**To: design office. Subject: kick-off, remote-controlled tracked slope mower**

A contractor who mows road, canal and railway banks wants to take people off the slope. He runs his own machines and pays for every repair, so blades, wheels and drive parts must come off on site with hand tools. We plan 300 machines a year.

**What it must do**
- Cut 800 mm wide, at any height from 30 to 200 mm, set from the hand transmitter.
- Mow 25° banks all day, climb short 40° pitches, and keep 3 km/h while mowing.
- Run two hours on one fill of petrol.
- Stop its tracks, hold on the slope and kill the engine when the operator presses stop or the signal is lost.
- Keep blade tips below 96.5 m/s, the limit in mower standards.

**What it must fit**
- The 608 cc petrol engine his fleet already uses: 12 kW at 3,600 rpm, vertical shaft 25.4 x 80 mm with a 6.35 mm key and a 7/16-20 UNF end thread, base tapped for four M10 on 176 x 124 mm.
- His 48 V traction equipment: 2,400 W rated for both tracks together, 1,940 N rated pull.
- His trailer: at most 1,400 mm wide, 1,600 mm long, 720 mm high with the cutter raised, and 400 kg.

**What it must stand**
- Its own rated push of 1,940 N against a stump, at the middle of the nose, or at the front edge of the cutter housing, middle or corner.
- Wet grass, dust, stones and winter storage outdoors.
- Soft ground: a mean pressure of no more than 16 kPa under the tracks, standing level.

**Money and means**
Factory cost should be about €5,500. We are a general farm-machinery works with cutting, pressing, welding, machining, moulding and painting, and regular suppliers of castings, forgings, extrusions, rubber, springs, plastics and electronics.

# The design

**What the slope asks**

1. **Load cases.** I budget 337 kg and size the drive for 354 kg, 5% more, to cover mud. That weighs 3,473 N. With rolling resistance at a tenth of the load on the ground, 25° takes 3,473 x (0.423 + 0.091) = 1,780 N. A 40° pitch takes 2,500 N. The other cases are the 1,940 N push at the nose and at the cutter deck's front edge.

2. **Deck between the tracks.** A deck ahead of the tracks would cut their path too, if they stood closer together. But a deck 878 mm long before 1,225 mm of track makes 2,100 mm, over the 1,600 mm limit. Between the tracks the machine is 1,249 mm wide over the bogie bolts and 1,444 mm long. The price is that the outer track flattens uncut grass.

3. **Tracks.** A stock 150 mm rubber track has 767 mm between its end road wheels. The pressure is 3,306 / (2 x 767 x 150) = 14.4 kPa. A 130 mm track would give 16.6 kPa and fail.

**One engine for blades and tracks**

4. **The engine rides on the deck and turns the cutter directly.** An engine on the chassis would need a belt that follows the deck through 216 mm of travel. Direct drive needs no spindle, but the lift must carry the engine. At 400 mm radius, 2,300 rpm gives 96.3 m/s, which would leave the governor only about 4 rpm of error. Its highest no-load speed is therefore set to 2,200 rpm, or 92.2 m/s, where the engine gives about 8.3 kW.

5. **Generator plus batteries.** Four 12 V, 20 Ah batteries hold 960 Wh, only 24 minutes at 2,400 W. So a wedge belt drives a 3,000 W generator at 2,200 x 140 / 90 = 3,420 rpm. Lead-acid batteries serve the cost aim. The tank holds 619 x 79 x 165 mm, or 8 litres. It stands behind the engine, because above it the height would pass 800 mm.

6. **Blades.** Two 5 mm blades of 450 HB wear steel swing on an 8 mm S355 carrier, so they can give way to a stone. Each weighs about 0.44 kg with its centre at 299 mm, and pulls 0.44 x 0.299 x 230² = 7.0 kN. A C45 bush carries this at 7,000 / (28 x 5) = 50 MPa; its hardening isn't in the model yet, and the screw's fatigue is still to be worked out. The blades are cranked 14 mm down, so the edge runs below every fastener.

**Pull at the sprocket**

7. **Motor and reducer.** Each 1,200 W motor gives 3.82 N m at 3,000 rpm. A 30:1 worm box at 78% gives 89 N m at 100 rpm. The eight-tooth sprocket moves 576 mm of track a turn: 3.5 km/h and 89 / 0.0917 = 970 N a side. A planetary hub wastes less, but the stock size 063 worm box suits the cost aim and lets the motor stand upright beside the control box.

8. **Shaft.** A 40° pitch needs 115 N m a side, against 160 N m peak. At that peak the 25 mm C45 shaft sees about 57 MPa in torsion at its keyway, and the track's pull adds about 50 MPa of bending at the bearing; track tension and fatigue have yet to be calculated. A 6205 bearing close behind the sprocket takes the track's pull, so the gearbox does not carry it alone.

9. **Road wheels.** The middle two wheels on each side share a bogie that swings 4° each way. The front idler slides 45 mm back to release the track and 10 mm forward to take up stretch.

**Raising an engine on a deck**

10. **Two actuators, four cranks.** Four upright actuators would each need 216 mm of stroke. Instead, one 105 mm actuator a side pushes links that turn a front and a rear crank together. About 500 N of deck on 145 mm arms, against 70 mm uprights, asks 500 x 145 / 70 = 1,040 N of the rated 2,000 N. I estimate 1,300 N at the worst point, still to be tested.

11. **Guide rods.** Hangers cannot hold the deck against a stump, so two 25 mm rods do. With the deck lowest and the push at its corner, the near rod takes 1,940 x 701 / 582 = 2,340 N on a 244 mm lever, which is about 370 MPa. Mild steel would bend, so the rods are quenched and tempered 42CrMo4. Under the deck, 30 mm ribs spread the moment.

12. **Uneven actuators.** Nothing ties left to right. The guide bushes are short, with 1 mm of clearance, so one rod alone can lean a little over 4°, but the pair, 582 mm apart, binds at about 2.4°. The limit switches level the deck at each end of the stroke. A 4° lean lifts the deck's edge, 72 mm outside the hangers, by 5 mm. A 110 mm stroke would leave only 2 mm below the leg stubs, so the stroke is 105 mm, which leaves 13 mm.

**Steelwork for 300 a year**

13. **Frame.** Rails and beams are 40 x 40 x 3 mm S235 tube, and cranked legs carry the track frames. With 1,940 N at its middle, the bumper tube sees at most 151 MPa over the 602 mm between its arms. If one arm took the whole push with its 73 mm rise, it would see about 63 MPa.

14. **Process.** At this volume, laser-cut plate, brake bends and sawn tube avoid large press tools and serve the cost aim. They ask for flat blanks, stock thicknesses and simple bends.

**Making**
- Laser-cut and bent: deck, engine channel, control box, tank shell, hoods.
- Laser-cut flat: track frames, bogies, cranks, hangers, lugs.
- Sawn: rails, beams, legs, sliders, deck ribs.
- Turned: shafts, hubs, rods, bushes, spacers.
- Sand-cast and turned: wheels.
- Embossed between plates: tank front.
- Coiled: springs.
- Bought: engine, generator, gearmotors, actuators, tracks, bearings, batteries, controllers, contactor, lamps, radio.

**Leads and hoses**
- Motor leads enter the control box through side glands; the others, except the antenna's, leave under the tank.
- Engine leads and fuel hose lie in slack loops that pay out as the deck sinks.
- Stop button and key switch lie in series with every relay coil.

**Assembly**
1. Weld and paint the chassis, deck, box, tank and bumper.
2. Fit guide rods, generator, engine, belt, guards, cutter and flaps to the deck.
3. Lower the chassis over the rods; fit springs and caps.
4. Fit cranks, hangers, actuators and links.
5. Fit wheels, bogies and idlers, then gearboxes, shafts, sprockets and motors; lever on the tracks and tighten them.
6. Fit box, batteries, electrics, tank and bumper.
7. Fill, pair the radio, test the stops.

**Service**
- A blade comes off with one screw and its lock nut, a wheel with one through-bolt once the track is off.
- The sprocket is bolted to its hub.
- The belt guard comes off in halves with the cutter in place.

**Check against the brief**

| Target | Verdict |
|---|---|
| 800 mm cut | Met: 2 x 400 = 800 mm |
| 30 to 200 mm height | Met: 17 to 233 mm |
| 25° all day | Calculated: 1,940 N against 1,780 N, or 28° at rated torque; the 9% margin rests on assumed rolling resistance and worm efficiency, so pull, grip, heat and engine oiling are to be tested |
| 40° pitches | Torque suffices; grip, heat, tipping and engine oiling to be tested |
| 3 km/h | The drive gives 3.5 km/h at rated speed; whether the engine keeps up in heavy grass is to be tested |
| Two hours a fill | To be tested; the tank allows 4 litres an hour |
| Stop and lost signal | Provided: drives off, spring brakes on, ignition earthed; to be tested |
| 96.5 m/s | Met at the set speed: 0.4 x 2,200 x 2π / 60 = 92.2 m/s. The limit lies at 2,303 rpm, which leaves 103 rpm for overshoot. Before release the overshoot must be measured on the engine, and the setting lowered if it is more; cutting and generator power at 2,200 rpm are to be tested |
| Fleet engine, 48 V, 2,400 W, 1,940 N | Met: 25.4 x 80 mm shaft, 6.35 mm key, 7/16-20 UNF bolt, four M10 on 176 x 124 mm; at 48 V, 2 x 1,200 = 2,400 W and 2 x 970 = 1,940 N |
| 1,400 x 1,600 x 720 mm | Met: 1,249 x 1,444 x 635 mm; 713 mm high with the transmitter parked on the tank |
| 400 kg | Met at the 337 kg budget; first machine to be weighed |
| 1,940 N push | Calculated for bumper tube (151 MPa) and arms (63 MPa) against 235 MPa, and guide rods (370 MPa) against 750 MPa; stress in the deck ribs to be calculated, ribs and the whole path to be tested |
| Weather and stones | Paint, zinc, seals and flaps provided; to be tested |
| 16 kPa | Met: 14.4 kPa, or 15.1 kPa with mud; across a bank the lower track presses harder |
| Repair on site | Provided for blades, wheels and sprockets; a worn wheel bearing means changing the wheel; removal of shafts and gearboxes to be tested |
| €5,500 | Not costed; parts and shop hours must be priced before release; served by the worm boxes, lead-acid batteries, two actuators and laser-cut steel |

**Trade-offs I accept, and what some of them still need**
- There is no clutch: the blades turn whenever the engine runs. One toggle on the transmitter therefore earths the ignition alone, so that the machine can drive onto the trailer on its batteries with the blades still. A quick stop for the blades is missed: before release the crankshaft needs a spring brake that comes on whenever the ignition is earthed, its torque and room still to be worked out.
- The worm boxes lose about a fifth of the power.
- A lagging actuator tilts the deck until an end stop levels it. This stays open: beyond about 684 x tan 2.4° = 29 mm between the sides the guide rods bind, so the lift needs position sensors that halt the leading actuator.
- The deck springs give at most 78 N each, and I estimate their fatigue margin at only 1.2, so they need an endurance test before release.

The model doesn't have the crankshaft brake or the lift's position sensors yet.

design.py (build123d, millimetres) builds the pieces and their assembly, and ends with product, the parts list, where each made piece names the folder of its shop programs. Its other words: bodies: what moves as one, the first standing still; joins: how the copies of a body hold; joints: a tree, each at 0 in the pose drawn; stops: copies that meet at the end of a range; loops: pins that close a linkage; couples: gears, screws, belts and cables; springs: their two ends; cables: drawn only; order: each copy with the way it comes from, and how far; show: about six seconds of the product at work; yearly: how many are made in a year; spec: the ratings, loads, sizes and flows of such a product; drives: what moves each axis. Part 1 of 5:

FILE: design.py
"""Radio-controlled tracked slope mower: 608 cc engine on a lifting deck, 800 mm cut, two 48 V track drives."""

import math

from build123d import *


SIDES = (1, -1)  # the machine's left, then its right
UP, DOWN, FORWARD, BACK = (0, 0, 1), (0, 0, -1), (0, -1, 0), (0, 1, 0)
ON = (Align.CENTER, Align.CENTER, Align.MIN)
UNDER = (Align.CENTER, Align.CENTER, Align.MAX)
CLEAR = {3: 3.4, 4: 4.5, 5: 5.5, 6: 6.6, 8: 9, 10: 11, 12: 13, 16: 17.5, 20: 20.5}  # clearance holes
HEXAGON = {4: (7, 2.8, 3.2, 5), 5: (8, 3.5, 4.7, 6.5), 6: (10, 4, 5.2, 7), 8: (13, 5.3, 6.8, 9.2), 10: (16, 6.4, 8.4, 11.4),
           12: (18, 7.5, 10.8, 14.4), 16: (24, 10, 14.8, 19.6), 20: (30, 12.5, 18, 24)}  # across flats, head, nut, lock nut
WASHER = {8: (8.4, 16, 1.6), 10: (10.5, 20, 2), 12: (13, 24, 2.5)}  # ISO 7089: bore, outside, thickness
THIN, SHEET, PLATE, HEAVY = 1.5, 2, 6, 8  # stock thicknesses
PLAY = 0.5  # end play of the pivots

# Chassis
TUBE, WALL, CORNER = 40, 3, 4
RAIL_X, RAIL_Z = 385, 330
FRONT_Y, REAR_Y = -470, 432  # middles of the beams
RAIL_TOP, NOSE_Y, TAIL_Y = RAIL_Z + TUBE / 2, FRONT_Y - TUBE / 2, REAR_Y + TUBE / 2
LEG_W, LEG_X, LEG_YS, LEG_FOOT_Z = 60, 448, (-245, 342), 210
STUB = LEG_X - RAIL_X - TUBE / 2
VENT = 5  # lets the air out of welded hollows
CRUSH_SLEEVE = (14, 9)  # welded into a beam wherever a bolt passes through it

# Running gear
TRACK_X, TRACK_W, LINK_PITCH, LINKS = 548, 150, 72, 38  # the stock track 150 x 72 x 38: its cords are 2736 long round the wheels
BELT, LUG, PITCH_LINE = 16, 17, 12  # carcass, tread, and the cords' height over the rolling face
DRIVE_HOLE, HORN_X, HORN_H = (18, 38), 27.5, 20  # horns
WHEEL_R, RIM_W, HUB_W, HUB_R, WEB = 75, 36, 56, 30, 10
RIM_T, HUB_STEP, HUB_BORE, SPACER_COLLAR = 8, 9, 41, (40.5, 4)  # the collar centres the spacer between the bearings
WHEEL_Z = WHEEL_R + BELT + LUG
END_WHEEL_YS, BOGIE_Y, BOGIE_Z, BOGIE_ARM = (-356, 411), 34, 190, 149
IDLER_Y, IDLER_Z, SPROCKET_Y, SPROCKET_Z = -469, 278, 535, 270
AXLE, WHEEL_BEARING, DRIVE_BEARING = 20, (20, 28.6, 47, 14), (25, 33.6, 52, 15)  # 6204 and 6205: bore, inner ring, outside, width
SPACER_D, SPACER_BORE, BEARING_GRIP = 28, 20.25, 0.01  # each side of a pressed ring
FRAME_IN, FRAME_T, FRAME_TOP = 52, 5, 248  # half the room between the side plates
FRAME_OUT = FRAME_IN + FRAME_T
FRAME_TOP_YS, FRAME_EYE, FRAME_ARCH = (-345, 420), 32, 150
BOGIE_IN, BOGIE_EYE, BOGIE_SWING = FRAME_OUT + 1, 28, 4
BOGIE_SLEEVE, BOGIE_BUSH = (36, 28.25), (28, 20.25)
FORK_EYE, FORK_BASE_Y, FORK_BASE_T = 28, -385, 10
SLIDER, SLIDER_LEN, SLIDER_END_T = 50, 150, 12
SHEATH, SHEATH_WALL, SHEATH_LEN, TAKE_UP, TIGHTEN = 60, 4, 95, 45, 10  # back to change a track, forward for a stretched one
STUD, STUD_PITCH, STUD_LEN, ANCHOR_Y, ANCHOR_T = 16, 2, 140, -130, 10
SLIDER_Y = FORK_BASE_Y + FORK_BASE_T
SLIDER_END_Y = SLIDER_Y + SLIDER_LEN

# Track drive; size 063 worm gearbox: 25 hollow output, 80 spigot, four M8 on a 95 circle
GEARBOX_X, GEARBOX_W, GEARBOX_HALF, WORM_OFFSET, OUTPUT_LEN, WORM_RATIO = 391.5, 103, 72, 63, 112, 30
SHAFT_D, COLLAR_D, FLANGE_CIRCLE, FLANGE_BOLT = 25, 30, 95, 8
KEY_W, KEY_H, KEY_SEAT, KEY_REACH = 8, 7, 4, 15.8  # DIN 6885 for a 25 shaft
GEAR_KEY, HUB_KEY, KEY_PLAY = 50, 32, 0.06
DRIVE_PLATE_X, DRIVE_PLATE_T = GEARBOX_X + GEARBOX_W / 2, 12
HOUSING_X, HOUSING_LEN, HOUSING_D, HOUSING_BORE = DRIVE_PLATE_X + DRIVE_PLATE_T, 57, 66, 45
PILOT_D, PILOT_PLAY, GEARBOX_SPIGOT = 80, 0.04, 3  # one bore in the drive plate centres both gearbox and housing
HOUSING_FLANGE, HOUSING_PILOT, BEARING_FLOAT = (115, 10), 6, 2  # the gearbox alone holds the shaft endwise
HUB_X = HOUSING_X + HOUSING_LEN
TEETH, TOOTH_H, TOOTH_ROOT_W, TOOTH_TIP_W, SPROCKET_T = 8, 17, 30, 14, 15
SPROCKET_R = TEETH * LINK_PITCH / math.tau - PITCH_LINE
SPIGOT, HUB_FLANGE, HUB_NOSE, HUB_CIRCLE = 45, (90, 12), (33, 4), 68
HUB_LEN = TRACK_X + SPROCKET_T / 2 - HUB_X
SHAFT_X = GEARBOX_X - OUTPUT_LEN / 2 + 1
SHAFT_LEN = HUB_X + HUB_LEN - 1 - SHAFT_X
SHAFT_COLLAR = (OUTPUT_LEN - 1, HUB_X - DRIVE_BEARING[3] - SHAFT_X)
SHAFT_KEYS = ((OUTPUT_LEN / 2, GEAR_KEY), (HUB_X + HUB_LEN / 2 - SHAFT_X, HUB_KEY))
SHAFT_TAP, SHAFT_DRILL, END_WASHER = 20, 26, (36, 4)
MOTOR_Y, MOTOR_Z, MOTOR_W, MOTOR_LEN, MOTOR_FLANGE = SPROCKET_Y + WORM_OFFSET, 385, 104, 100, 112
COWL_R, COWL_Z, COWL_H, MOTOR_BOLT_PITCH, GROMMET_Z = 63, 95, 46, 90, 83

# Deck
DECK_Z, DECK_T, DECK_X, DECK_FRONT, DECK_REAR, SKIRT = 200, 4, 410, -464, 414, 65
DECK_UNDER = DECK_Z - DECK_T
PAD_Z, PAD_X, PAD_YS, PAD_BEND, CRANK_HOLE = 240, 125, (-110, 402), 8, 60  # a channel on the deck, with the belt inside it
WINDOW_X, WINDOW_YS, GAUGE_AT = 100, (-85, 350), (-57, 160)  # the way in for pulleys and belt, and a slot to try its tension
FLAPS, FLAP_PITCH, FLAP_W, FLAP_Y, FLAP_Z, FLAP_DROP = 11, 74, 73, -473, 194, 59
FLAP_ROD, FLAP_ROD_LEN, FLAP_EYE, FLAP_CURL = 8, 855, 4.3, 270
FLAP_KNUCKLE, FLAP_SHOULDER, FLAP_OUT, FLAP_IN = 68, 10, 60, 90  # the shoulders meet the lugs at these angles
FLAP_LUG_T, FLAP_LUG_EYE, FLAP_BEAK, FLAP_TAIL = 5, 8, 15, 35
RIB_H, CROSS_RIB_Y = 30, -265  # under the deck, outside the carrier's sweep
APRON, APRON_Z, APRON_XS, STRIP = (800, 54, 4), 166, (-360, -180, 0, 180, 360), (20, 3)
ENGINE_BOLTS = [(x, y) for x in (-88, 88) for y in (-62, 62)]
CRANK_D, CRANK_KEY, CRANK_LEN, CRANK_THREAD = 25.4, 6.35, 80, 11.11  # the standard shaft: 1 x 3 5/32 inch, 1/4 key, 7/16-20 UNF
CRANK_KEY_REACH, CRANK_PLAY, CRANK_TAP = 15.6, 0.02, 36
BELT_Z, PULLEY_W, ENGINE_PULLEY, GENERATOR_PULLEY, GENERATOR_Y = 218, 20, 140, 90, 284.2
V_TOP, V_HIGH, V_PITCH, V_ANGLE, V_GROOVE = 12.7, 9, 2.8, 40, 14  # belt section XPA in SPA grooves
GENERATOR_R, GENERATOR_H, GENERATOR_SHAFT, GENERATOR_FOOT, BELT_SLOT = 75, 145, 19, (204, 150, 16), 26
GENERATOR_PITCH, NUT_BAR = (172, 80), (20, 104, 10)  # it is clamped from above, through slots into tapped bars
GENERATOR_BOLTS = [(u * GENERATOR_PITCH[0] / 2, GENERATOR_Y + v * GENERATOR_PITCH[1] / 2) for u in (-1, 1) for v in (-1, 1)]
JACK_Y, JACK_Z, JACK_LEN = 182, PAD_Z + 10, 50
GUARD_LAP, GUARD_HOLE = 20, 46
GUARD_BOLTS = [*[(WINDOW_X + GUARD_LAP / 2, y) for y in (-20, 290)], (20, WINDOW_YS[0] - GUARD_LAP / 2), (20, WINDOW_YS[1] + GUARD_LAP / 2)]  # of the left half
ROOF_X, ROOF_Z, ROOF_YS, ROOF_FOOT, ROOF_LEG = 120, 400, (138, 375), 25, 90
ROOF_BOLTS = [(x, ROOF_YS[0] - 15) for x in (-95, 95)] + [(x, ROOF_YS[1] + 15) for x in (-28, 28)]
CUT_R, BLADE_R, BLADE_W, BLADE_T, EDGE_LEN, EDGE_ANGLE = 400, 220, 60, 5, 90, 25
BLADE_DROP, BLADE_CRANK, BLADE_BEND = 14, (40, 84), 20  # the edge runs below every fastener
CARRIER_W, CARRIER_Z, CARRIER_BOLT_X = 80, PAD_Z - CRANK_LEN - 2, 35
CUTTER_FLANGE, CUTTER_NECK, CUTTER_SPIGOT, CRANK_WASHER = (96, 10), 42, 40, (40, 12, 5)
BLADE_BOLT, BLADE_BOLT_HEAD, BLADE_BUSH, BLADE_BUSH_FLANGE = 12, 26.9, (28, 12.25, 6), (42, 3)
CUTTER_HUB_Z = CARRIER_Z + HEAVY
CUTTER_HUB_H = BELT_Z - PULLEY_W / 2 - CUTTER_HUB_Z
CLIP_XS, CLIP_Y, CLIP_D, CLIP_BAND, CLIP_LINER, CLIP_REACH = (-185, -225), 170, 13, (12, 0.8), 1.5, 14  # for the engine's leads and hose

# Lift; the frame leaves room for 216 of travel between floor and rails, even with the deck leaning 4 degrees
PIVOT_YS, UPRIGHT, LIFT_ARM, LIFT_ANGLE, HANGER = (-395, 250), 70, 145, 4, 120
PIVOT, PIVOT_HOLE, PIVOT_SLEEVE, PIVOT_EYE, TOP_EYE, TIP_EYE = 12, 12.4, (24, 18.25), 18, 16, 13
PIVOT_BUSH, TRUNNION_BUSH = (18, 12.25), (16, 10.25)  # every pivot turns on a greased bush that its bolt clamps tight
OUTER_ARM_X, LEVER_X, TAPPED_LEVER_X = 412, 350, 333  # middles of the crank's three plates
LEVER_GAP = LEVER_X - TAPPED_LEVER_X - (PLATE + HEAVY) / 2
HANGER_X, HANGER_BUSH, HANGER_BOLT = LEVER_X - (PLATE + LEVER_GAP) / 2, (16, 8.25), 8
LINK_XS, LINK_H = (421.5, 323.5), 32
LINK_GAP = LINK_XS[0] - LINK_XS[1] - PLATE
LINK_MID = sum(LINK_XS) / 2
PIVOT_SLEEVE_LEN, PIVOT_SLEEVE_X = OUTER_ARM_X - LEVER_X - PLATE - 2 * PLAY, (OUTER_ARM_X + LEVER_X) / 2
TIP_Y, TIP_Z = LIFT_ARM * math.cos(math.radians(LIFT_ANGLE)), LIFT_ARM * math.sin(math.radians(LIFT_ANGLE))
LUG_RISE = 22
LUG_Z, TOP_PIN_Z = DECK_Z + LUG_RISE, RAIL_Z + UPRIGHT
HANGER_LEAN = math.degrees(math.acos((RAIL_Z + TIP_Z - LUG_Z) / HANGER))
LUG_Y = TIP_Y - HANGER * math.sin(math.radians(HANGER_LEAN))
ACTUATOR_X, ACTUATOR_Y, ACTUATOR_Z, TRUNNION_Y, TRUNNION_Z = 380, 168, 388, -180, 406
ACTUATOR_TILT = math.degrees(math.atan2(TRUNNION_Z - ACTUATOR_Z, ACTUATOR_Y - TRUNNION_Y))
ACTUATOR_REACH = math.hypot(TRUNNION_Z - ACTUATOR_Z, ACTUATOR_Y - TRUNNION_Y)
ACTUATOR_PIN, RAM_D, RAM_EYE, RAM_PIN, ACTUATOR_TUBE_END = 10, 20, 273, 6, 195
CLEVIS_IN, CLEVIS_T, CLEVIS_EYE = 21, 4, 14
TRUNNION_T, TRUNNION_H, TRUNNION_EAR, EAR_T, TRUNNION_BOLT = 8, 36, 17, 5, 10
TRUNNION_W = LINK_GAP - 2 * (PLAY + EAR_T)
BUFFER_D, BUFFER_WIRE, REAR_BUFFER, FRONT_BUFFER = 32, 5.5, 36, 57
WEB_U = ACTUATOR_REACH - TRUNNION_EAR - TRUNNION_T  # along the actuator, from its rear pin
SOCKET_D, SOCKET_LEN, SOCKET_DEPTH, SOCKET_BORE, STEM_D, STEM_THREAD = 30, 29, 23, 20.25, 20, (12, 32)
SOCKET_U = WEB_U - REAR_BUFFER - SOCKET_LEN
STEM_LEN = REAR_BUFFER + TRUNNION_T + FRONT_BUFFER
SEAT = (34, 3)
GUIDE_X, GUIDE_Y, GUIDE_D, GUIDE_TOP, GUIDE_THREAD = 291, -12, 25, 520, (12, 20)
GUIDE_FOOT, GUIDE_FOOT_CIRCLE, GUIDE_HUB, GUIDE_GRIP, GUIDE_PLAY = 58, 43, (31, 10), 0.03, 0.05
GUIDE_SOCKET, GUIDE_TAP, GUIDE_DRILL = 50, 14, 19  # a block under the deck takes the rod's end, and ribs spread its moment
FOOT_RIB_LEN = GUIDE_Y - GUIDE_SOCKET / 2 - CROSS_RIB_Y - PLATE / 2
REAR_RIB_LEN = DECK_REAR - 2 * DECK_T - GUIDE_Y - GUIDE_SOCKET / 2
GUIDE_BRACKET_Z, GUIDE_BRACKET_T, GUIDE_BRACKET_EYE = 319, 10, 28
GUIDE_BUSH, GUIDE_BUSH_FLANGE, GUIDE_BUSH_BORE = 32, (44, 3), GUIDE_D + 1  # short, so that the rod may lean 4 degrees when one actuator lags
SPRING_D, SPRING_WIRE, SPRING_CAP = 34, 2.1, (46, 3)
SPRING_COILS = 19  # active; as many as keep EN 13906's gaps with the deck at its lowest
SPRING_FREE = 310  # still presses with the deck at its highest
SPRING_Z = GUIDE_BRACKET_Z + GUIDE_BRACKET_T + GUIDE_BUSH_FLANGE[1]

# Lamp panel and bumper
PANEL_X, PANEL_TOP, PANEL_BOTTOM, HOOD_DEPTH = 282, 513, 312, 54
NOTCH_TOP_X, NOTCH_X, NOTCH_Z = 115, 62, 433
LAMP_X, LAMP_Z, LAMP_SLOT, LAMP_SLOTS, LAMP_SLOT_PITCH = 198, 468, (142, 10), 5, 16
LAMP, LAMP_BOLT_PITCH, LAMP_BRACKET = (148, 42, 72), 40, (30, 3)
HOOD_Y, LAMP_BACK = NOSE_Y + HOOD_DEPTH / 2, NOSE_Y + LAMP[1] + 3
TIE_YS, LAMP_LEAD_X, LAMP_LEAD = (-432, -300, 80), 399, 5
BUMPER_D, BUMPER_WALL, BUMPER_REACH, BUMPER_TILT = 35, 2.5, 251, 17
BUMPER_HALF, BUMPER_BEND_R, BUMPER_SWEEP, BUMPER_END = 391, 70, 48, 185
ARM_X, ARM_TUBE, ARM_PLATE, ARM_BOLT_PITCH, COPE_LAP = 301, 30, 90, 66, 10

# Tank
TANK_X, TANK_YS, TANK_ZS = 311, (400, 482), (398, 566)
TANK_Y, TANK_Z = sum(TANK_YS) / 2, sum(TANK_ZS) / 2
DIAMOND, DIAMOND_PITCH, BEAD_TOP, BEAD_H, BEAD_SLOPE = (57, 43), 72, 2, 2, 25
FILLER_X, NECK_D, NECK_BORE, NECK_H, NECK_THREAD = -266, 48, 40, 24, 12  # M48 x 2 for the cap
OUTLET_X, OUTLET_Y, OUTLET = -108, 425, (24, 12)
TAP_SPIGOT, PICK_UP = 20, (16, 30)  # a weight on a soft hose follows the petrol to the tank's low end
TANK_FOOT_T, TANK_FOOT_XS, TANK_FOOT_LAP = 4, (331, 350), 30

# Control box
BOX_X, BOX_YS, BOX_Z, BOX_TOP, LID_SLOPE, LID_RIM = 303, (492, 674), 155, 544, 11, 14
BOX_IN, BOX_Y, BOX_FLOOR = BOX_X - SHEET, sum(BOX_YS) / 2, BOX_Z + SHEET
BOX_REAR_TOP = BOX_TOP - (BOX_YS[1] - BOX_YS[0]) * math.tan(math.radians(LID_SLOPE))
BOX_BOLTS, BOX_RIM = [(y, z) for y in (510, 570) for z in (240, 290)], (30, 334)
LID_X, LID_YS = BOX_X + 3 * SHEET, (-3 * SHEET, (BOX_YS[1] - BOX_YS[0]) / math.cos(math.radians(LID_SLOPE)) + 7)
LID_GAP, GASKET = 4, (10, 6)  # the walls press a third into the foam
FAN_Y, FAN_Z, FAN, FAN_T, FAN_PITCH, FILTER_T, LOUVRE_ANGLE = 556, 446, 80, 25, 71.5, 5, 45
GLAND_Y, GLAND_Z, MOTOR_GLAND, FRONT_GLAND = 515, 360, (25, 30, 18), (20, 24, 13.4)  # thread, across flats, bore
FRONT_GLAND_XS, FRONT_GLAND_Z = (172, 208, 244, 280, -172, -208, -280), 374  # glands under the tank
LEAD_REST_X, LEAD_REST = -180, (44, 76, 3)
PANEL_HOLE, STOP_AT, KEY_AT, LATCH_X, LATCH_AT = 22.3, (-90, 58), (-163, 26), 241, 102  # on the lid, from its front edge
BATTERY, BATTERY_XS, BATTERY_YS, POST_X, POST_Y = (181, 77, 167), (100.5, -100.5), (BOX_Y - 38.5, BOX_Y + 38.5), 177, 19
POST_H, POST_WELL = 6, 12  # the traction batteries' posts lie in wells, beyond the tray's ends
BATTERY_PLAY, KERB, FOAM, FOAM_X, FOAM_GAP = 0.5, 7, (110, 150, 10), 85, 7
TRAY_Z, TRAY_X, TRAY_DEPTH, TRAY_T = BOX_FLOOR + BATTERY[2] + FOAM_GAP, 155, 176, 3
TRAY_TOP = TRAY_Z + TRAY_T
TIE_ROD_D, TIE_ROD_LEN, TIE_ROD_TAP, TIE_ROD_DRILL = 12, TRAY_Z - BOX_FLOOR - PLATE, 16, 21  # the tray is screwed down tight on two rods, which set the pads' squeeze
TIE_RODS = [(0, y) for y in BATTERY_YS]
STARTER_BATTERY, STARTER_POSTS, BAY_X, STRAP_REACH = (87, 150, 130), [(28, -62), (28, 62)], 247, 78.5
POST_FUSE_REACH, POST_FUSE_H, DRAIN = 28, 28, (206, 502)
ANTENNA_X, ANTENNA_Z, ANTENNA_STUD = 220, 466, 12
CONTACTOR_Y, UNIT_PITCH, HOLDER_YS = 522, 50, {"Board fuse": 564, "Generator fuse": 594, "Current sensor": 624, "Main fuse": 654}
CONTROLLER_X, CONTROLLER, CONTROLLER_PITCH = 114, (76, 126, 46), 142
CONVERTER_AT, CONVERTER, CONVERTER_PITCH, RECEIVER_AT = (-26, 647), (64, 36, 34), 78, (46, 641)
BOARD, BOARD_Y, BOARD_T, BOARD_HOLES, STANDOFF = (144, 110), 560, 1.6, [(x, y) for x in (-67, 0, 67) for y in (-50, 50)], 20
BOARD_Z = TRAY_Z + STANDOFF
TERMINALS = {"right actuator": (-44.5, -46), "left actuator": (-28, -46), "supply": (-11, -46), "stop loop": (24, -46), "right lamp": (39, -46), "left lamp": (54, -46),
             "right fan": (-55, 46), "left fan": (-42, 46), "contactor": (-20, 46), "receiver": (14, 46), "engine": (42, 46)}  # on the relay board
MASTER_X, MASTER_Y, MASTER_Z, MASTER_PITCH, MASTER_BODY = 190, 372, RAIL_TOP + PLATE, 64, (50, 44, 30)
RADIO_AT, RADIO_W, RADIO_T = (-8, 430), 144, 36
GIMBAL_X, GIMBAL_Z, GIMBAL_R, DISPLAY, DISPLAY_Z = 42, 84, 22, (84, 34), 29
RADIO_FACE, RADIO_LIP = 3, 2  # gimbals and display are held by a lip behind the face


def facing(at, way):
    """A place at a point, with its z along one of the product's axes."""
    return Location(Plane(at, (0, 1, 0) if way[0] else (1, 0, 0), way))


def outward(side, x, y, z):
    return facing((side * x, y, z), (side, 0, 0))


def inward(side, x, y, z):
    return facing((side * x, y, z), (-side, 0, 0))


def polar(centre, radius, angle):
    return centre[0] + radius * math.cos(angle), centre[1] + radius * math.sin(angle)


def tangent_normals(circles):
    """Round circles (u, v, r), listed anticlockwise: the outward angle of the tangent from each to the next."""
    return [math.atan2(d - b, c - a) - math.acos((r - q) / math.hypot(c - a, d - b))
            for (a, b, r), (c, d, q) in zip(circles, circles[1:] + circles[:1])]


def wrap(*circles, on=Plane.XY):
    """The sketch that a band drawn round the circles encloses."""
    circles = list(circles)
    normals = tangent_normals(circles)
    with BuildSketch(on) as outline:
        with BuildLine():
            for k, circle in enumerate(circles):
                after, come, go = circles[(k + 1) % len(circles)], normals[k - 1], normals[k]
                middle = come + (go - come) % math.tau / 2
                ThreePointArc(*[polar(circle, circle[2], a) for a in (come, middle, go)])
                Line(polar(circle, circle[2], go), polar(after, after[2], go))
        make_face()
    return outline.sketch


def folded(points, thickness, on, radius=None):
    """The section of a bent sheet: points are the corners of one face, and the metal lies to their left."""
    radius = radius or thickness
    corners = [Vector(*p) for p in points]
    ways = [(b - a).normalized() for a, b in zip(corners, corners[1:])]
    lefts = [Vector(-w.Y, w.X) for w in ways]
    shifts = [lefts[0], *[(a + b) / (1 + a.dot(b)) for a, b in zip(lefts, lefts[1:])], lefts[-1]]
    others = [p + shift * thickness for p, shift in zip(corners, shifts)]
    with BuildSketch(on) as section:
        Polygon(*others[::-1], *corners, align=None)
        for k in range(1, len(corners) - 1):
            inside, outside = (others[k], corners[k]) if ways[k - 1].cross(ways[k]).Z > 0 else (corners[k], others[k])
            fillet(section.vertices().sort_by_distance(inside)[0], radius)
            fillet(section.vertices().sort_by_distance(outside)[0], radius + thickness)
    return section.sketch


def half_section(*points):
    """The sketch (radius, height) of a round piece, to revolve about z."""
    with BuildSketch(Plane.XZ) as profile:
        Polygon(*points, align=None)
    return profile.sketch


def bolt_circle(diameter, count=4, start=45):
    return [polar((0, 0), diameter / 2, math.radians(start + 360 * k / count)) for k in range(count)]


def square(pitch, other=None):
    return [(u * pitch / 2, v * (other or pitch) / 2) for u in (-1, 1) for v in (-1, 1)]


def make_box_tube(wide, high, length, start=0, end=0, wall=WALL):
    """Along x from the origin; start and end are mitres, which lengthen the +y side when start is negative and end positive."""
    with BuildPart() as tube:
        with BuildSketch(Plane.YZ.offset(-wide)):
            RectangleRounded(wide, high, wall + 1)
            RectangleRounded(wide - 2 * wall, high - 2 * wall, 1, mode=Mode.SUBTRACT)
        extrude(amount=length + 2 * wide)
        for x, mitre, keep in ((0, start, Keep.TOP), (length, end, Keep.BOTTOM)):
            split(bisect_by=Plane((x, 0, 0), z_dir=(1, -math.tan(math.radians(mitre)), 0)), keep=keep)
    return tube.part


def make_ring(outside, bore, length, lead_in=0):
    with BuildPart() as ring:
        Cylinder(outside / 2, length, align=ON)
        if lead_in:
            chamfer(ring.edges().filter_by(GeomType.CIRCLE), lead_in)
        Cylinder(bore / 2, length, align=ON, mode=Mode.SUBTRACT)
    return ring.part


# Chassis

def make_side_rail():
    with BuildPart() as rail:
        add(make_box_tube(TUBE, TUBE, REAR_Y - FRONT_Y, -45, 45))
        with BuildSketch(Plane.XZ):
            with Locations(*[(y - FRONT_Y, 0) for y in PIVOT_YS]):
                Circle(PIVOT_SLEEVE[0] / 2 + 0.1)
        extrude(amount=TUBE, both=True, mode=Mode.SUBTRACT)
    return rail.part


def make_front_beam():
    with BuildPart() as beam:
        add(make_box_tube(TUBE, TUBE, 2 * RAIL_X, -45, 45))
        with BuildSketch(Plane.XZ):
            with Locations(*[(RAIL_X + s * ARM_X, 0) for s in SIDES]), GridLocations(ARM_BOLT_PITCH, 0, 2, 1):
                Circle(CRUSH_SLEEVE[0] / 2 + 0.1)
        extrude(amount=TUBE, both=True, mode=Mode.SUBTRACT)
    return beam.part


def make_rear_beam():
    with BuildPart() as beam:
        add(make_box_tube(TUBE, TUBE, 2 * RAIL_X, -45, 45))
        with BuildSketch():
            with Locations(*[(RAIL_X + s * x, 0) for s in SIDES for x in TANK_FOOT_XS]):
                Circle(CRUSH_SLEEVE[0] / 2 + 0.1)
        extrude(amount=TUBE, both=True, mode=Mode.SUBTRACT)
    return beam.part


def make_crush_sleeve():
    return make_ring(*CRUSH_SLEEVE, TUBE)


def make_leg_stub():
    return make_box_tube(TUBE, LEG_W, STUB, 0, 45)


def make_leg():
    with BuildPart() as leg:
        add(make_box_tube(TUBE, LEG_W, RAIL_Z - LEG_FOOT_Z, -45, -45))
        with Locations(((RAIL_Z - LEG_FOOT_Z) / 2, -TUBE / 2, 0)):
            Cylinder(VENT / 2, 4 * WALL, rotation=(90, 0, 0), mode=Mode.SUBTRACT)
    return leg.part


def make_track_side_plate():
    front, rear = END_WHEEL_YS
    low, reach = WHEEL_Z - FRAME_EYE, BOGIE_ARM + 2 * BOGIE_EYE
    with BuildPart() as plate:
        with BuildSketch(Plane.YZ) as outline:
            Polygon((front - FRAME_EYE, low), (BOGIE_Y - reach - 40, low), (BOGIE_Y - reach + 30, FRAME_ARCH),
                    (BOGIE_Y + reach - 30, FRAME_ARCH), (BOGIE_Y + reach + 40, low), (rear + FRAME_EYE, low),
                    (rear + FRAME_EYE, BOGIE_Z), (FRAME_TOP_YS[1], FRAME_TOP), (FRAME_TOP_YS[0], FRAME_TOP),
                    (front - FRAME_EYE, FRAME_ARCH), align=None)
            fillet([v for v in outline.vertices() if v.Y < FRAME_TOP - 1], 25)
            with Locations(*[(y, WHEEL_Z) for y in END_WHEEL_YS]):
                Circle(CLEAR[AXLE] / 2, mode=Mode.SUBTRACT)
            with Locations((BOGIE_Y, BOGIE_Z)):
                Circle(BOGIE_SLEEVE[0] / 2 + 0.15, mode=Mode.SUBTRACT)
        extrude(amount=FRAME_T / 2, both=True)
    return plate.part


def make_track_top_plate():
    with BuildPart() as plate:
        Box(2 * FRAME_IN, FRAME_TOP_YS[1] - FRAME_TOP_YS[0], FRAME_T, align=(Align.CENTER, Align.MIN, Align.MAX))
    return plate.part


def make_tension_anchor():
    with BuildPart() as anchor:
        with BuildSketch(Plane.XZ) as outline:
            Polygon((-45, FRAME_TOP - IDLER_Z), (45, FRAME_TOP - IDLER_Z), (22, 26), (-22, 26), align=None)
            fillet(outline.vertices().group_by(Axis.Y)[-1], 10)
            Circle(CLEAR[STUD] / 2, mode=Mode.SUBTRACT)
        extrude(amount=-ANCHOR_T)
    return anchor.part


def make_drive_plate_blank(bore):
    front = LEG_YS[1] + LEG_W / 2 - SPROCKET_Y
    with BuildPart() as plate:
        with BuildSketch(Plane.YZ) as outline:
            with Locations((front, 0)):
                Rectangle(GEARBOX_HALF - front, 2 * GEARBOX_HALF - 14, align=(Align.MIN, Align.CENTER))
            fillet(outline.vertices().group_by(Axis.X)[-1], 40)
            Circle(bore / 2, mode=Mode.SUBTRACT)
        extrude(amount=DRIVE_PLATE_T / 2, both=True)
    return plate.part


def make_drive_plate():
    with BuildPart() as plate:
        add(make_drive_plate_blank(PILOT_D))  # bored H7
        with BuildSketch(Plane.YZ):
            with Locations(*bolt_circle(FLANGE_CIRCLE)):
                Circle(CLEAR[FLANGE_BOLT] / 2)
        extrude(amount=DRIVE_PLATE_T, both=True, mode=Mode.SUBTRACT)
    return plate.part


def make_drive_gusset():  # ties the drive plate to the rear beam
    wide, low = DRIVE_PLATE_X - BOX_X - HEAVY - 14, SPROCKET_Z - GEARBOX_HALF + 17 - RAIL_Z
    with BuildPart() as gusset:
        with BuildSketch(Plane.XZ):
            Polygon((0, low), (0, -6), (-30, 12), (-wide, 12), (-wide, -TUBE / 2), (-20, low), align=None)
        extrude(amount=HEAVY / 2, both=True)
    return gusset.part


def make_box_carrier():
    (front, low), (rear, high) = BOX_BOLTS[0], BOX_BOLTS[-1]
    with BuildPart() as carrier:
        with BuildSketch(Plane.YZ) as outline:
            Polygon((TAIL_Y, RAIL_TOP - CORNER), (TAIL_Y, high), (front - 20, low - 18), (rear + 18, low - 18),
                    (rear + 18, high + 18), (BOX_YS[0], RAIL_TOP - CORNER), align=None)
            fillet(outline.vertices().group_by(Axis.X)[-1], 12)
            with Locations(*BOX_BOLTS):
                Circle(8 / 2, mode=Mode.SUBTRACT)  # tapped M8
            with Locations((SPROCKET_Y, SPROCKET_Z)):
                Circle(12, mode=Mode.SUBTRACT)  # room to draw the drive shaft's bolt
        extrude(amount=HEAVY / 2, both=True)
    return carrier.part


def make_guide_bracket(bore=GUIDE_BUSH):
    reach = RAIL_X - TUBE / 2 - GUIDE_X
    with BuildPart() as bracket:
        with BuildSketch():
            Circle(GUIDE_BRACKET_EYE)
            Rectangle(reach, 2 * GUIDE_BRACKET_EYE, align=(Align.MIN, Align.CENTER))
            Circle(bore / 2, mode=Mode.SUBTRACT)  # bored H7
        extrude(amount=GUIDE_BRACKET_T)
    return bracket.part


def make_actuator_lug():
    with BuildPart() as lug:
        with BuildSketch(Plane.YZ):
            Circle(CLEVIS_EYE)
            Rectangle(2 * CLEVIS_EYE, ACTUATOR_Z - RAIL_TOP, align=(Align.CENTER, Align.MAX))
            Circle(ACTUATOR_PIN / 2 + 0.2, mode=Mode.SUBTRACT)
        extrude(amount=CLEVIS_T / 2, both=True)
    return lug.part


def make_switch_plate():
    with BuildPart() as plate:
        with BuildSketch() as outline:
            with Locations((0, -25)):
                Rectangle(MASTER_PITCH + 20, REAR_Y - MASTER_Y + 25, align=(Align.CENTER, Align.MIN))
            fillet(outline.vertices().group_by(Axis.Y)[0], 10)
            with GridLocations(MASTER_PITCH, 0, 2, 1):
                Circle(5 / 2, mode=Mode.SUBTRACT)  # tapped M5
        extrude(amount=PLATE)
    return plate.part


def make_lead_rest():
    with BuildPart() as rest:
        with BuildSketch() as outline:
            Rectangle(*LEAD_REST[:2], align=(Align.CENTER, Align.MIN))
            fillet(outline.vertices(), 3)
        extrude(amount=LEAD_REST[2])
    return rest.part


def make_lamp_panel():
    notch, ledge = ARM_X - ARM_PLATE / 2 - 1, RAIL_TOP + 1
    half = [(notch, PANEL_BOTTOM), (notch, ledge), (PANEL_X, ledge), (PANEL_X, PANEL_TOP), (NOTCH_TOP_X, PANEL_TOP), (NOTCH_X, NOTCH_Z)]
    with BuildPart() as panel:
        with BuildSketch(Plane.XZ) as outline:
            Polygon(*half, *[(-x, z) for x, z in half[::-1]], align=None)
            fillet(outline.vertices().group_by(Axis.Y)[-1], 2 * SHEET)
            with Locations(*[(s * LAMP_X, LAMP_Z) for s in SIDES]), GridLocations(0, LAMP_SLOT_PITCH, 1, LAMP_SLOTS):
                SlotOverall(*LAMP_SLOT, mode=Mode.SUBTRACT)
        extrude(amount=SHEET)
    return panel.part


def make_lamp_hood():
    with BuildPart() as hood:
        extrude(folded([(PANEL_X, RAIL_TOP), (PANEL_X, PANEL_TOP), (NOTCH_TOP_X, PANEL_TOP), (NOTCH_X, NOTCH_Z)], SHEET, Plane.XZ), HOOD_DEPTH / 2, both=True)
    return hood.part


def make_lamp_bracket():
    high, thick = LAMP_BRACKET
    with BuildPart() as bracket:
        with BuildSketch(Plane.XZ) as outline:
            with Locations((PANEL_X - SHEET - LAMP_X, 0)):
                Rectangle(PANEL_X - LAMP_X + LAMP_BOLT_PITCH, high, align=(Align.MAX, Align.CENTER))
            fillet(outline.vertices().group_by(Axis.X)[0], 8)
            with GridLocations(LAMP_BOLT_PITCH, 0, 2, 1):
                Circle(CLEAR[6] / 2, mode=Mode.SUBTRACT)
        extrude(amount=-thick)
    return bracket.part


def make_cable_tie():
    half, lead = TUBE / 2 - CORNER, (RAIL_X - LAMP_LEAD_X, TUBE / 2 + LAMP_LEAD / 2 + 0.5)
    with BuildPart() as tie:
        for grow, mode in ((1.2, Mode.ADD), (0, Mode.SUBTRACT)):
            corners = [(u, v, CORNER + grow) for u, v in ((-half, half), (-half, -half), (half, -half), (half, half))]
            extrude(wrap(*corners, (*lead, LAMP_LEAD / 2 + 0.5 + grow), on=Plane.XZ), 2.3, both=True, mode=mode)
        with Locations((-TUBE / 2 - 3.5, 0, -4)):
            Box(6, 8, 6)  # head
            with Locations((-2, 0, 0)):
                Box(1.2, 4.6, 14, align=UNDER)  # tail
    return tie.part


def make_notch_plate():
    with BuildPart() as plate:
        Box(2 * NOTCH_X - 2, HOOD_DEPTH, SHEET, align=UNDER)
    return plate.part


# Bumper

def bumper_end(side):
    """Where the tube's swept end lies in the bumper's own plane, and the way it points."""
    sweep_angle = math.radians(BUMPER_SWEEP)
    way = Vector(side * math.cos(sweep_angle), math.sin(sweep_angle))
    bend_end = Vector(side * (BUMPER_HALF + BUMPER_BEND_R * math.sin(sweep_angle)), BUMPER_BEND_R * (1 - math.cos(sweep_angle)))
    return bend_end + way * BUMPER_END, way


def make_bumper_tube():
    (left, left_way), (right, right_way) = bumper_end(1), bumper_end(-1)
    knee = BUMPER_HALF + BUMPER_BEND_R * math.tan(math.radians(BUMPER_SWEEP / 2))
    with BuildPart() as bumper:
        with BuildLine() as path:
            FilletPolyline(right, (-knee, 0), (knee, 0), left, radius=BUMPER_BEND_R)
        with BuildSketch(Plane(right, z_dir=right_way)):
            Circle(BUMPER_D / 2)
            Circle(BUMPER_D / 2 - BUMPER_WALL, mode=Mode.SUBTRACT)
        sweep(path=path.wire())
    return bumper.part


def make_bumper_arm():
    with BuildPart() as arm:
        add(make_box_tube(ARM_TUBE, ARM_TUBE, BUMPER_REACH - COPE_LAP, BUMPER_TILT, 0))
        with Locations((BUMPER_REACH, 0, 0)):
            Cylinder(BUMPER_D / 2, 2 * ARM_TUBE, mode=Mode.SUBTRACT)  # coped to the tube
    return arm.part


def make_bumper_plate():
    with BuildPart() as plate:
        with BuildSketch(Plane.XZ):
            RectangleRounded(ARM_PLATE, TUBE, 4)
            with GridLocations(ARM_BOLT_PITCH, 0, 2, 1):
                Circle(CLEAR[8] / 2, mode=Mode.SUBTRACT)
            Circle(HEAVY / 2, mode=Mode.SUBTRACT)  # vents the arm
        extrude(amount=HEAVY)
    return plate.part


def make_tube_plug():
    with BuildPart() as plug:
        Cylinder(BUMPER_D / 2, 4, align=ON)
        fillet(plug.edges().group_by(Axis.Z)[-1], 2.5)
        Cylinder(BUMPER_D / 2 - BUMPER_WALL - 1.2, 13, align=UNDER)
        with Locations(*[(0, 0, -3 * k) for k in range(1, 5)]):
            Cylinder(BUMPER_D / 2 - BUMPER_WALL + 0.02, 0.9)  # ribs, as squeezed
        Cylinder(BUMPER_D / 2 - BUMPER_WALL - 2.8, 13, align=UNDER, mode=Mode.SUBTRACT)
    return plug.part


# Running gear

def wheel_profile():
    """One half of the wheel's outside, from the hub's face to the tread."""
    return [(HUB_R, HUB_W / 2), (HUB_R, HUB_W / 2 - HUB_STEP), (HUB_R + 3, HUB_W / 2 - HUB_STEP), (HUB_R + 3.5, WEB / 2),
            (WHEEL_R - RIM_T - 1, WEB / 2), (WHEEL_R - RIM_T, RIM_W / 2), (WHEEL_R, RIM_W / 2)]


def make_wheel():
    seat, width = WHEEL_BEARING[2] / 2 - BEARING_GRIP, WHEEL_BEARING[3]
    half = [(HUB_BORE / 2, HUB_W / 2 - width), (seat, HUB_W / 2 - width), (seat, HUB_W / 2 - 0.5), (seat + 0.5, HUB_W / 2), *wheel_profile()]
    with BuildPart() as wheel:
        with BuildSketch(Plane.XZ) as profile:
            Polygon(*[(r, -z) for r, z in half], *half[::-1], align=None)
            fillet([v for v in profile.vertices() if abs(abs(v.Y) - WEB / 2) < 0.01], 4)
        revolve(axis=Axis.Z)
    return wheel.part


def make_bogie_plate():
    drop = WHEEL_Z - BOGIE_Z
    with BuildPart() as plate:
        with BuildSketch(Plane.YZ):
            add(wrap((BOGIE_ARM, drop, BOGIE_EYE), (0, 0, BOGIE_EYE + 4), (-BOGIE_ARM, drop, BOGIE_EYE)))
            with Locations((0, 0), (BOGIE_ARM, drop), (-BOGIE_ARM, drop)):
                Circle(CLEAR[AXLE] / 2, mode=Mode.SUBTRACT)
        extrude(amount=PLATE / 2, both=True)
    return plate.part


def make_fork_cheek():
    with BuildPart() as cheek:
        with BuildSketch(Plane.YZ):
            Circle(FORK_EYE)
            Rectangle(SLIDER_Y - IDLER_Y, 2 * FORK_EYE, align=(Align.MIN, Align.CENTER))
            Circle(CLEAR[AXLE] / 2, mode=Mode.SUBTRACT)
        extrude(amount=FRAME_T / 2, both=True)
    return cheek.part


def make_fork_base():
    with BuildPart() as base:
        with BuildSketch(Plane.XZ):
            Rectangle(2 * FRAME_IN, 2 * FORK_EYE)
            Circle(FORK_BASE_T / 2, mode=Mode.SUBTRACT)  # vents the slider
        extrude(amount=-FORK_BASE_T)
    return base.part


def make_slider_end():
    with BuildPart() as end:
        with BuildSketch(Plane.XZ):
            RectangleRounded(SLIDER - 2, SLIDER - 2, 4)
            Circle(STUD / 2, mode=Mode.SUBTRACT)  # tapped
        extrude(amount=-SLIDER_END_T)
    return end.part


def make_slider():
    return make_box_tube(SLIDER, SLIDER, SLIDER_LEN)


def make_slider_sheath():
    return make_box_tube(SHEATH, SHEATH, SHEATH_LEN, wall=SHEATH_WALL)


def make_bogie_sleeve():
    return make_ring(*BOGIE_SLEEVE, 2 * BOGIE_IN - PLAY)


def make_bogie_bush():
    return make_ring(*BOGIE_BUSH, 2 * BOGIE_IN, 0.5)


def bearing_spacer_profile():
    """One half, from the end to the middle, which is z = 0."""
    end, (collar, wide) = HUB_W / 2 - WHEEL_BEARING[3], SPACER_COLLAR
    return [(SPACER_D / 2 - 0.5, end), (SPACER_D / 2, end - 0.5), (SPACER_D / 2, wide / 2), (collar / 2 - 0.5, wide / 2), (collar / 2, wide / 2 - 0.5)]


def make_bearing_spacer():
    half = [(SPACER_BORE / 2, bearing_spacer_profile()[0][1]), *bearing_spacer_profile()]
    with BuildPart() as spacer:
        revolve(half_section(*[(r, -z) for r, z in half], *half[::-1]), Axis.Z)
    return spacer.part


def make_wheel_spacer():
    return make_ring(SPACER_D, SPACER_BORE, FRAME_IN - HUB_W / 2, 0.5)


def make_bogie_spacer():
    return make_ring(SPACER_D, SPACER_BORE, BOGIE_IN - HUB_W / 2, 0.5)


def track_wheels(grow=0):
    return [(SPROCKET_Y, SPROCKET_Z, SPROCKET_R + grow), *[(y, z, WHEEL_R + grow) for y, z in ((IDLER_Y, IDLER_Z), *[(y, WHEEL_Z) for y in END_WHEEL_YS])]]


def track_stations(shift):
    """A place on the rolling face for each link, z outward; the first is shift links on from the back of the sprocket."""
    cords, places = track_wheels(PITCH_LINE), []
    normals = tangent_normals(cords)
    arcs = [(normals[k] - normals[k - 1]) % math.tau * radius for k, (_, _, radius) in enumerate(cords)]
    runs = [math.dist(polar(a, a[2], normal), polar(b, b[2], normal)) for a, b, normal in zip(cords, cords[1:] + cords[:1], normals)]
    for link in range(LINKS):
        along, k = ((link + shift) * LINK_PITCH + (-normals[-1]) % math.tau * cords[0][2]) % sum(arcs + runs), 0
        while along > arcs[k] + runs[k]:
            along, k = along - arcs[k] - runs[k], k + 1
        radius = cords[k][2]
        angle = normals[k - 1] + min(along, arcs[k]) / radius
        y, z = polar(polar(cords[k], radius - PITCH_LINE, angle), max(along - arcs[k], 0), angle + math.pi / 2)
        places.append(Location(Plane((0, y, z), (1, 0, 0), (0, math.cos(angle), math.sin(angle)))))
    return places


def track_lug():
    edge = TRACK_W / 2
    with BuildPart() as lug:
        with BuildSketch(Plane.XY.offset(BELT - 6)):
            Polygon((12, -30), (edge - 0.5, -20), (edge - 0.5, 14), (46, 8), (42, 28), (12, 28), align=None)
        with BuildSketch(Plane.XY.offset(BELT + LUG)):
            Polygon((17, -22), (edge - 5, -12), (edge - 5, 5), (39, -2), (35, 20), (17, 20), align=None)
        loft(ruled=True)
        with Locations(*[(x, 0, BELT + LUG) for x in (28, 45, 57)]):
            Box(1, 60, 2, mode=Mode.SUBTRACT)  # sipes
    return lug.part


def track_horn():
    with BuildPart() as horn:
        with BuildSketch(Plane.XY.offset(3)):
            Rectangle(14, 28)
        with BuildSketch(Plane.XY.offset(-HORN_H)):
            Rectangle(8, 10)
        loft(ruled=True)
    return horn.part


def make_track():
    lug, horn = track_lug(), track_horn()
    link = [(0.25, lug), (0.75, lug.mirror(Plane.YZ)), *[(0.5, Pos(s * HORN_X, 0, 0) * horn) for s in SIDES]]  # the two rows of lugs are staggered
    with BuildPart() as track:
        extrude(wrap(*track_wheels(BELT), on=Plane.YZ), TRACK_W / 2, both=True)
        extrude(wrap(*track_wheels(), on=Plane.YZ), TRACK_W, both=True, mode=Mode.SUBTRACT)
        with Locations(*track_stations(0)):
            Box(*DRIVE_HOLE, 2 * BELT + 4, mode=Mode.SUBTRACT)
        add([place * feature for shift, feature in link for place in track_stations(shift)])
        split(bisect_by=Plane.XY)  # the lugs flatten on the floor
    return track.part


# Track drive

def keyway(width, reach):
    with BuildSketch() as slot:
        Rectangle(reach, width + KEY_PLAY, align=(Align.MIN, Align.CENTER))
    return slot.sketch


def make_sprocket():
    root, tip = math.sqrt(SPROCKET_R ** 2 - (TOOTH_ROOT_W / 2) ** 2), SPROCKET_R + TOOTH_H
    with BuildPart() as sprocket:
        with BuildSketch():
            Circle(SPROCKET_R)
            with PolarLocations(0, TEETH):
                Polygon((root - 6, -TOOTH_ROOT_W / 2 - 2), (tip, -TOOTH_TIP_W / 2), (tip, TOOTH_TIP_W / 2), (root - 6, TOOTH_ROOT_W / 2 + 2), align=None)
            Circle(SPIGOT / 2 + 0.15, mode=Mode.SUBTRACT)
            with Locations(*bolt_circle(HUB_CIRCLE)):
                Circle(CLEAR[10] / 2, mode=Mode.SUBTRACT)
        extrude(amount=SPROCKET_T)
    return sprocket.part


def sprocket_hub_profile():
    face = HUB_LEN - SPROCKET_T
    return [(HUB_NOSE[0] / 2, 0), (HUB_NOSE[0] / 2, HUB_NOSE[1]), (SPIGOT / 2, HUB_NOSE[1]), (SPIGOT / 2, face - HUB_FLANGE[1]),
            (HUB_FLANGE[0] / 2, face - HUB_FLANGE[1]), (HUB_FLANGE[0] / 2, face), (SPIGOT / 2, face), (SPIGOT / 2, HUB_LEN - 1), (SPIGOT / 2 - 1, HUB_LEN)]


def make_sprocket_hub():
    with BuildPart() as hub:
        revolve(half_section((SHAFT_D / 2, 0), *sprocket_hub_profile(), (SHAFT_D / 2, HUB_LEN)), Axis.Z)
        extrude(keyway(KEY_W, KEY_REACH), HUB_LEN, mode=Mode.SUBTRACT)
        with Locations(*bolt_circle(HUB_CIRCLE)):
            Cylinder(10 / 2, HUB_LEN, align=ON, mode=Mode.SUBTRACT)  # tapped M10
    return hub.part


def shaft_profile():
    slip, (low, high) = SHAFT_D / 2 - 0.015, SHAFT_COLLAR
    seat, seat_end = SHAFT_D / 2 + BEARING_GRIP / 2, high + DRIVE_BEARING[3]
    return [(slip - 1, 0), (slip, 1), (slip, low), (COLLAR_D / 2, low), (COLLAR_D / 2, high), (seat, high), (seat, seat_end),
            (slip, seat_end + 1), (slip, SHAFT_LEN - 1), (slip - 1, SHAFT_LEN)]


def make_drive_shaft():
    with BuildPart() as shaft:
        revolve(half_section((0, 0), *shaft_profile(), (0, SHAFT_LEN)), Axis.Z)
        for z, length in SHAFT_KEYS:
            with BuildSketch(Plane.YZ.offset(SHAFT_D / 2 - KEY_SEAT)):
                with Locations((0, z)):
                    SlotOverall(length, KEY_W, rotation=90)
            extrude(amount=KEY_H, mode=Mode.SUBTRACT)
        with Locations(facing((0, 0, 0), DOWN), facing((0, 0, SHAFT_LEN), UP)):
            Cylinder(8 / 2, SHAFT_TAP, align=UNDER, mode=Mode.SUBTRACT)  # tapped M8
            Cylinder(6.8 / 2, SHAFT_DRILL, align=UNDER, mode=Mode.SUBTRACT)
    return shaft.part


def housing_profile():
    (flange, thick), pilot, depth = HOUSING_FLANGE, PILOT_D - PILOT_PLAY, HOUSING_PILOT
    return [(pilot / 2 - 1, -depth), (pilot / 2, 1 - depth), (pilot / 2, 0), (flange / 2, 0), (flange / 2, thick), (HOUSING_D / 2, thick),
            (HOUSING_D / 2, HOUSING_LEN - 1), (HOUSING_D / 2 - 1, HOUSING_LEN)]

def housing_bore():
    seat, floor = DRIVE_BEARING[2] / 2 + 0.01, HOUSING_LEN - DRIVE_BEARING[3] - BEARING_FLOAT  # H7: the outer ring slides
    return [(seat + 0.5, HOUSING_LEN), (seat, HOUSING_LEN - 0.5), (seat, floor), (HOUSING_BORE / 2, floor), (HOUSING_BORE / 2, -HOUSING_PILOT)]


def make_bearing_housing():
    with BuildPart() as housing:
        revolve(half_section(*housing_profile(), *housing_bore()), Axis.Z)
        with Locations(*bolt_circle(FLANGE_CIRCLE)):
            Cylinder(CLEAR[FLANGE_BOLT] / 2, HOUSING_FLANGE[1], align=ON, mode=Mode.SUBTRACT)
    return housing.part


def make_end_washer():
    return make_ring(END_WASHER[0], CLEAR[8], END_WASHER[1])


def make_gearbox_case():
    neck_top, top = MOTOR_Z - SPROCKET_Z, GEARBOX_HALF
    with BuildPart() as case:
        with BuildSketch(Plane.YZ):
            with Locations((-top, 0)):
                RectangleRounded(top + WORM_OFFSET + 38, 2 * top, 10, align=(Align.MIN, Align.CENTER))
        extrude(amount=GEARBOX_W / 2 - 4, both=True)
        Cylinder(FLANGE_CIRCLE / 2 + 9, GEARBOX_W, rotation=(0, 90, 0))
        Cylinder((PILOT_D - PILOT_PLAY) / 2, GEARBOX_W + 2 * GEARBOX_SPIGOT, rotation=(0, 90, 0))
        with Locations((0, WORM_OFFSET, top)):
            Box(84, 76, 12, align=ON)
            Cylinder(33, neck_top - top, align=ON)
            with PolarLocations(0, 2, 0, 180):
                Box(6, 76, neck_top - top, align=ON)  # ribs
        with BuildSketch(Plane.XY.offset(neck_top)):
            with Locations((0, WORM_OFFSET)):
                RectangleRounded(MOTOR_FLANGE, MOTOR_FLANGE, 10)
                with Locations(*square(MOTOR_BOLT_PITCH)):
                    Circle(CLEAR[6] / 2, mode=Mode.SUBTRACT)
        extrude(amount=-10)
        with Locations(*[(x, WORM_OFFSET + y, top + 12) for x, y in square(64, 58)]):
            Cylinder(5, 5, align=ON)  # heads of the neck's screws
        Cylinder(45, GEARBOX_W - 30, rotation=(0, 90, 0), mode=Mode.SUBTRACT)  # room for the worm wheel
        Cylinder(20.1, OUTPUT_LEN, rotation=(0, 90, 0), mode=Mode.SUBTRACT)
        with Locations((0, WORM_OFFSET, -56)):
            Cylinder(19.1, neck_top + 56, align=ON, mode=Mode.SUBTRACT)
        for side in SIDES:
            with BuildSketch(Plane.YZ.offset(side * GEARBOX_W / 2)):
                with Locations(*bolt_circle(FLANGE_CIRCLE)):
                    Circle(FLANGE_BOLT / 2)
            extrude(amount=-side * 14, mode=Mode.SUBTRACT)
    return case.part


def make_gearbox_wheel():
    with BuildPart() as wheel:
        Cylinder(20, OUTPUT_LEN)
        Cylinder(WORM_OFFSET - 19.5, 24)
        Cylinder(30, GEARBOX_W - 30.2)
        Cylinder(SHAFT_D / 2, OUTPUT_LEN, mode=Mode.SUBTRACT)
        extrude(keyway(KEY_W, KEY_REACH), OUTPUT_LEN, both=True, mode=Mode.SUBTRACT)
    return wheel.part


def make_gearbox_worm():
    with BuildPart() as worm:
        Cylinder(19, MOTOR_Z - SPROCKET_Z + 55.9 - 2, align=UNDER)
        Cylinder(14 / 2, 30, align=UNDER, mode=Mode.SUBTRACT)
        extrude(keyway(5, 9.3), -30, mode=Mode.SUBTRACT)
    return worm.part


def make_motor_stator():
    with BuildPart() as stator:
        with BuildSketch():
            RectangleRounded(MOTOR_FLANGE, MOTOR_FLANGE, 10)
            with Locations(*square(MOTOR_BOLT_PITCH)):
                Circle(6 / 2, mode=Mode.SUBTRACT)
        extrude(amount=12)
        with BuildSketch(Plane.XY.offset(12)) as body:
            Rectangle(MOTOR_W, MOTOR_W)
            chamfer(body.vertices(), 17)
            with PolarLocations(MOTOR_W / 2, 4), GridLocations(0, 10, 1, 7):
                Rectangle(6, 4, mode=Mode.SUBTRACT)  # between the cooling ribs
        extrude(amount=COWL_Z - 12)
        with Locations(facing((0, 3 - MOTOR_W / 2, GROMMET_Z), FORWARD)):
            Cone(12, 10, 9, align=ON)  # the leads' grommet
        with Locations((0, 0, COWL_Z)):
            Cylinder(COWL_R - 2, MOTOR_LEN - COWL_Z, align=ON)  # end shield
        with Locations((0, 0, 12)):
            Cylinder(31, MOTOR_LEN - 24, align=ON, mode=Mode.SUBTRACT)
        Cylinder(8.6, MOTOR_LEN, align=ON, mode=Mode.SUBTRACT)
    return stator.part


def make_motor_rotor():
    with BuildPart() as rotor:
        with Locations((0, 0, -2)):
            Cylinder(14 / 2, 28, align=UNDER)
            Cylinder(8.5, MOTOR_LEN + 38, align=ON)
        with Locations((6.5, 0, -17)):
            Box(5, 5, 22)  # key
        with Locations((0, 0, 12.2)):
            Cylinder(30.5, MOTOR_LEN - 24.4, align=ON)
        with Locations((0, 0, MOTOR_LEN + 24)):
            Cylinder(46, 2, align=ON)  # fan
            with PolarLocations(28, 8):
                Box(34, 2, 12, align=ON)
    return rotor.part


def make_motor_brake():
    return make_ring(88, 17.4, 22, 1)


def make_motor_cowl():
    with BuildPart() as cowl:
        for wall, mode in ((0, Mode.ADD), (2, Mode.SUBTRACT)):
            radius, top = COWL_R - wall, COWL_H - wall
            with BuildSketch(Plane.XZ) as profile:
                Polygon((0, 0), (radius, 0), (radius, top - 22), (radius - 9, top), (0, top), align=None)
                fillet(profile.vertices().sort_by_distance((radius, top - 22))[0], 30)
                fillet(profile.vertices().sort_by_distance((radius - 9, top))[0], 6 - wall)
            revolve(axis=Axis.Z, mode=mode)
        with BuildSketch(Plane.XY.offset(COWL_H)):
            Circle(6)
            for radius, count in ((17, 9), (26, 14), (35, 20), (44, 26)):
                with PolarLocations(radius, count):
                    Circle(3.3)
        extrude(amount=-3, mode=Mode.SUBTRACT)
        with Locations((0, 0, 6)), PolarLocations(COWL_R, 4, 45):
            Cylinder(3.5, 3.6, rotation=(0, 90, 0))  # screw heads
    return cowl.part


# Lift

def make_outer_arm():
    with BuildPart() as arm:
        with BuildSketch(Plane.YZ):
            add(wrap((0, 0, PIVOT_EYE), (0, UPRIGHT, TOP_EYE + 1)))
            Circle(PIVOT_HOLE / 2, mode=Mode.SUBTRACT)
            with Locations((0, UPRIGHT)):
                Circle(PIVOT_SLEEVE[0] / 2 + 0.1, mode=Mode.SUBTRACT)
        extrude(amount=PLATE / 2, both=True)
    return arm.part


def make_lever(tip_hole=CLEAR[HANGER_BOLT] - 0.5, thick=PLATE):
    with BuildPart() as lever:
        with BuildSketch(Plane.YZ):
            add(wrap((0, 0, PIVOT_EYE), (TIP_Y, TIP_Z, TIP_EYE), (TIP_Y - 24, 44, 8), (0, UPRIGHT, TOP_EYE + 1)))
            Circle(PIVOT_HOLE / 2, mode=Mode.SUBTRACT)
            with Locations((0, UPRIGHT)):
                Circle(PIVOT_SLEEVE[0] / 2 + 0.1, mode=Mode.SUBTRACT)
            with Locations((TIP_Y, TIP_Z)):
                Circle(tip_hole / 2, mode=Mode.SUBTRACT)
        extrude(amount=thick / 2, both=True)
    return lever.part


def make_tapped_lever():
    return make_lever(HANGER_BOLT, HEAVY)


def make_pivot_sleeve():
    return make_ring(*PIVOT_SLEEVE, PIVOT_SLEEVE_LEN)


def make_top_sleeve():
    return make_ring(*PIVOT_SLEEVE, LINK_GAP - 2 * PLAY)


def make_lever_spacer():
    return make_ring(PIVOT_SLEEVE[0], PIVOT_HOLE, LEVER_GAP)


def make_pivot_bush():
    return make_ring(*PIVOT_BUSH, PIVOT_SLEEVE_LEN + 2 * PLAY, 0.5)


def make_link_bush():
    return make_ring(*PIVOT_BUSH, LINK_GAP, 0.5)


def make_trunnion_bush():
    return make_ring(*TRUNNION_BUSH, EAR_T + 2 * PLAY, 0.3)


def make_link():
    span = PIVOT_YS[1] - PIVOT_YS[0]
    with BuildPart() as link:
        with BuildSketch(Plane.YZ):
            with Locations((span / 2, 1)):
                RectangleRounded(span + LINK_H, LINK_H + 2, 10)
            with Locations((0, 0), (span, 0)):
                Circle(PIVOT_HOLE / 2, mode=Mode.SUBTRACT)
            with Locations((TRUNNION_Y - PIVOT_YS[0], TRUNNION_Z - TOP_PIN_Z)):
                Circle(TRUNNION_BOLT / 2 + 0.2, mode=Mode.SUBTRACT)
        extrude(amount=PLATE / 2, both=True)
    return link.part


def make_hanger():
    with BuildPart() as hanger:
        with BuildSketch(Plane.YZ):
            add(wrap((0, 0, TIP_EYE + 2), (0, -HANGER, TIP_EYE + 2)))
            with Locations((0, 0), (0, -HANGER)):
                Circle(HANGER_BUSH[0] / 2 + 0.15, mode=Mode.SUBTRACT)
        extrude(amount=HEAVY / 2, both=True)
    return hanger.part


def make_hanger_bush():
    return make_ring(*HANGER_BUSH, LEVER_GAP, 0.5)


def make_trunnion():
    with BuildPart() as trunnion:
        with BuildSketch(Plane.XZ.offset(-TRUNNION_EAR)):
            with Locations((LINK_MID - ACTUATOR_X, 0)):
                Rectangle(TRUNNION_W, TRUNNION_H)
            Circle(STEM_D / 2 + 0.2, mode=Mode.SUBTRACT)
        extrude(amount=-TRUNNION_T)
    return trunnion.part


def make_trunnion_ear():
    with BuildPart() as ear:
        with BuildSketch(Plane.YZ) as outline:
            with Locations((TRUNNION_EAR + TRUNNION_T, 0)):
                Rectangle(TRUNNION_EAR + TRUNNION_T + 14, TRUNNION_H, align=(Align.MAX, Align.CENTER))
            fillet(outline.vertices().group_by(Axis.X)[0], 6)
            Circle(TRUNNION_BUSH[0] / 2 + 0.15, mode=Mode.SUBTRACT)
        extrude(amount=EAR_T / 2, both=True)
    return ear.part


def push_rod_profile():
    shoulder, (thread, length) = SOCKET_LEN + STEM_LEN, STEM_THREAD
    return [(SOCKET_D / 2 - 0.5, 0), (SOCKET_D / 2, 0.5), (SOCKET_D / 2, SOCKET_LEN), (STEM_D / 2, SOCKET_LEN), (STEM_D / 2, shoulder),
            (thread / 2, shoulder), (thread / 2, shoulder + length - 1.2), (thread / 2 - 1.2, shoulder + length)]


def make_push_rod():
    with BuildPart() as rod:
        revolve(half_section((0, 0), *push_rod_profile(), (0, push_rod_profile()[-1][1])), Axis.Z)
        Cylinder(SOCKET_BORE / 2, SOCKET_DEPTH, align=ON, mode=Mode.SUBTRACT)
        with Locations((0, 0, RAM_EYE - SOCKET_U)):
            Cylinder(RAM_PIN / 2 + 0.1, 2 * SOCKET_D, rotation=(0, 90, 0), mode=Mode.SUBTRACT)
    return rod.part


def make_buffer_seat():
    return make_ring(SEAT[0], CLEAR[12], SEAT[1])


def make_rear_buffer():
    return make_ring(BUFFER_D, BUFFER_D - 2 * BUFFER_WIRE, REAR_BUFFER)


def make_front_buffer():
    return make_ring(BUFFER_D, BUFFER_D - 2 * BUFFER_WIRE, FRONT_BUFFER)


def make_deck_spring():
    return make_ring(SPRING_D, SPRING_D - 2 * SPRING_WIRE, GUIDE_TOP - SPRING_Z)
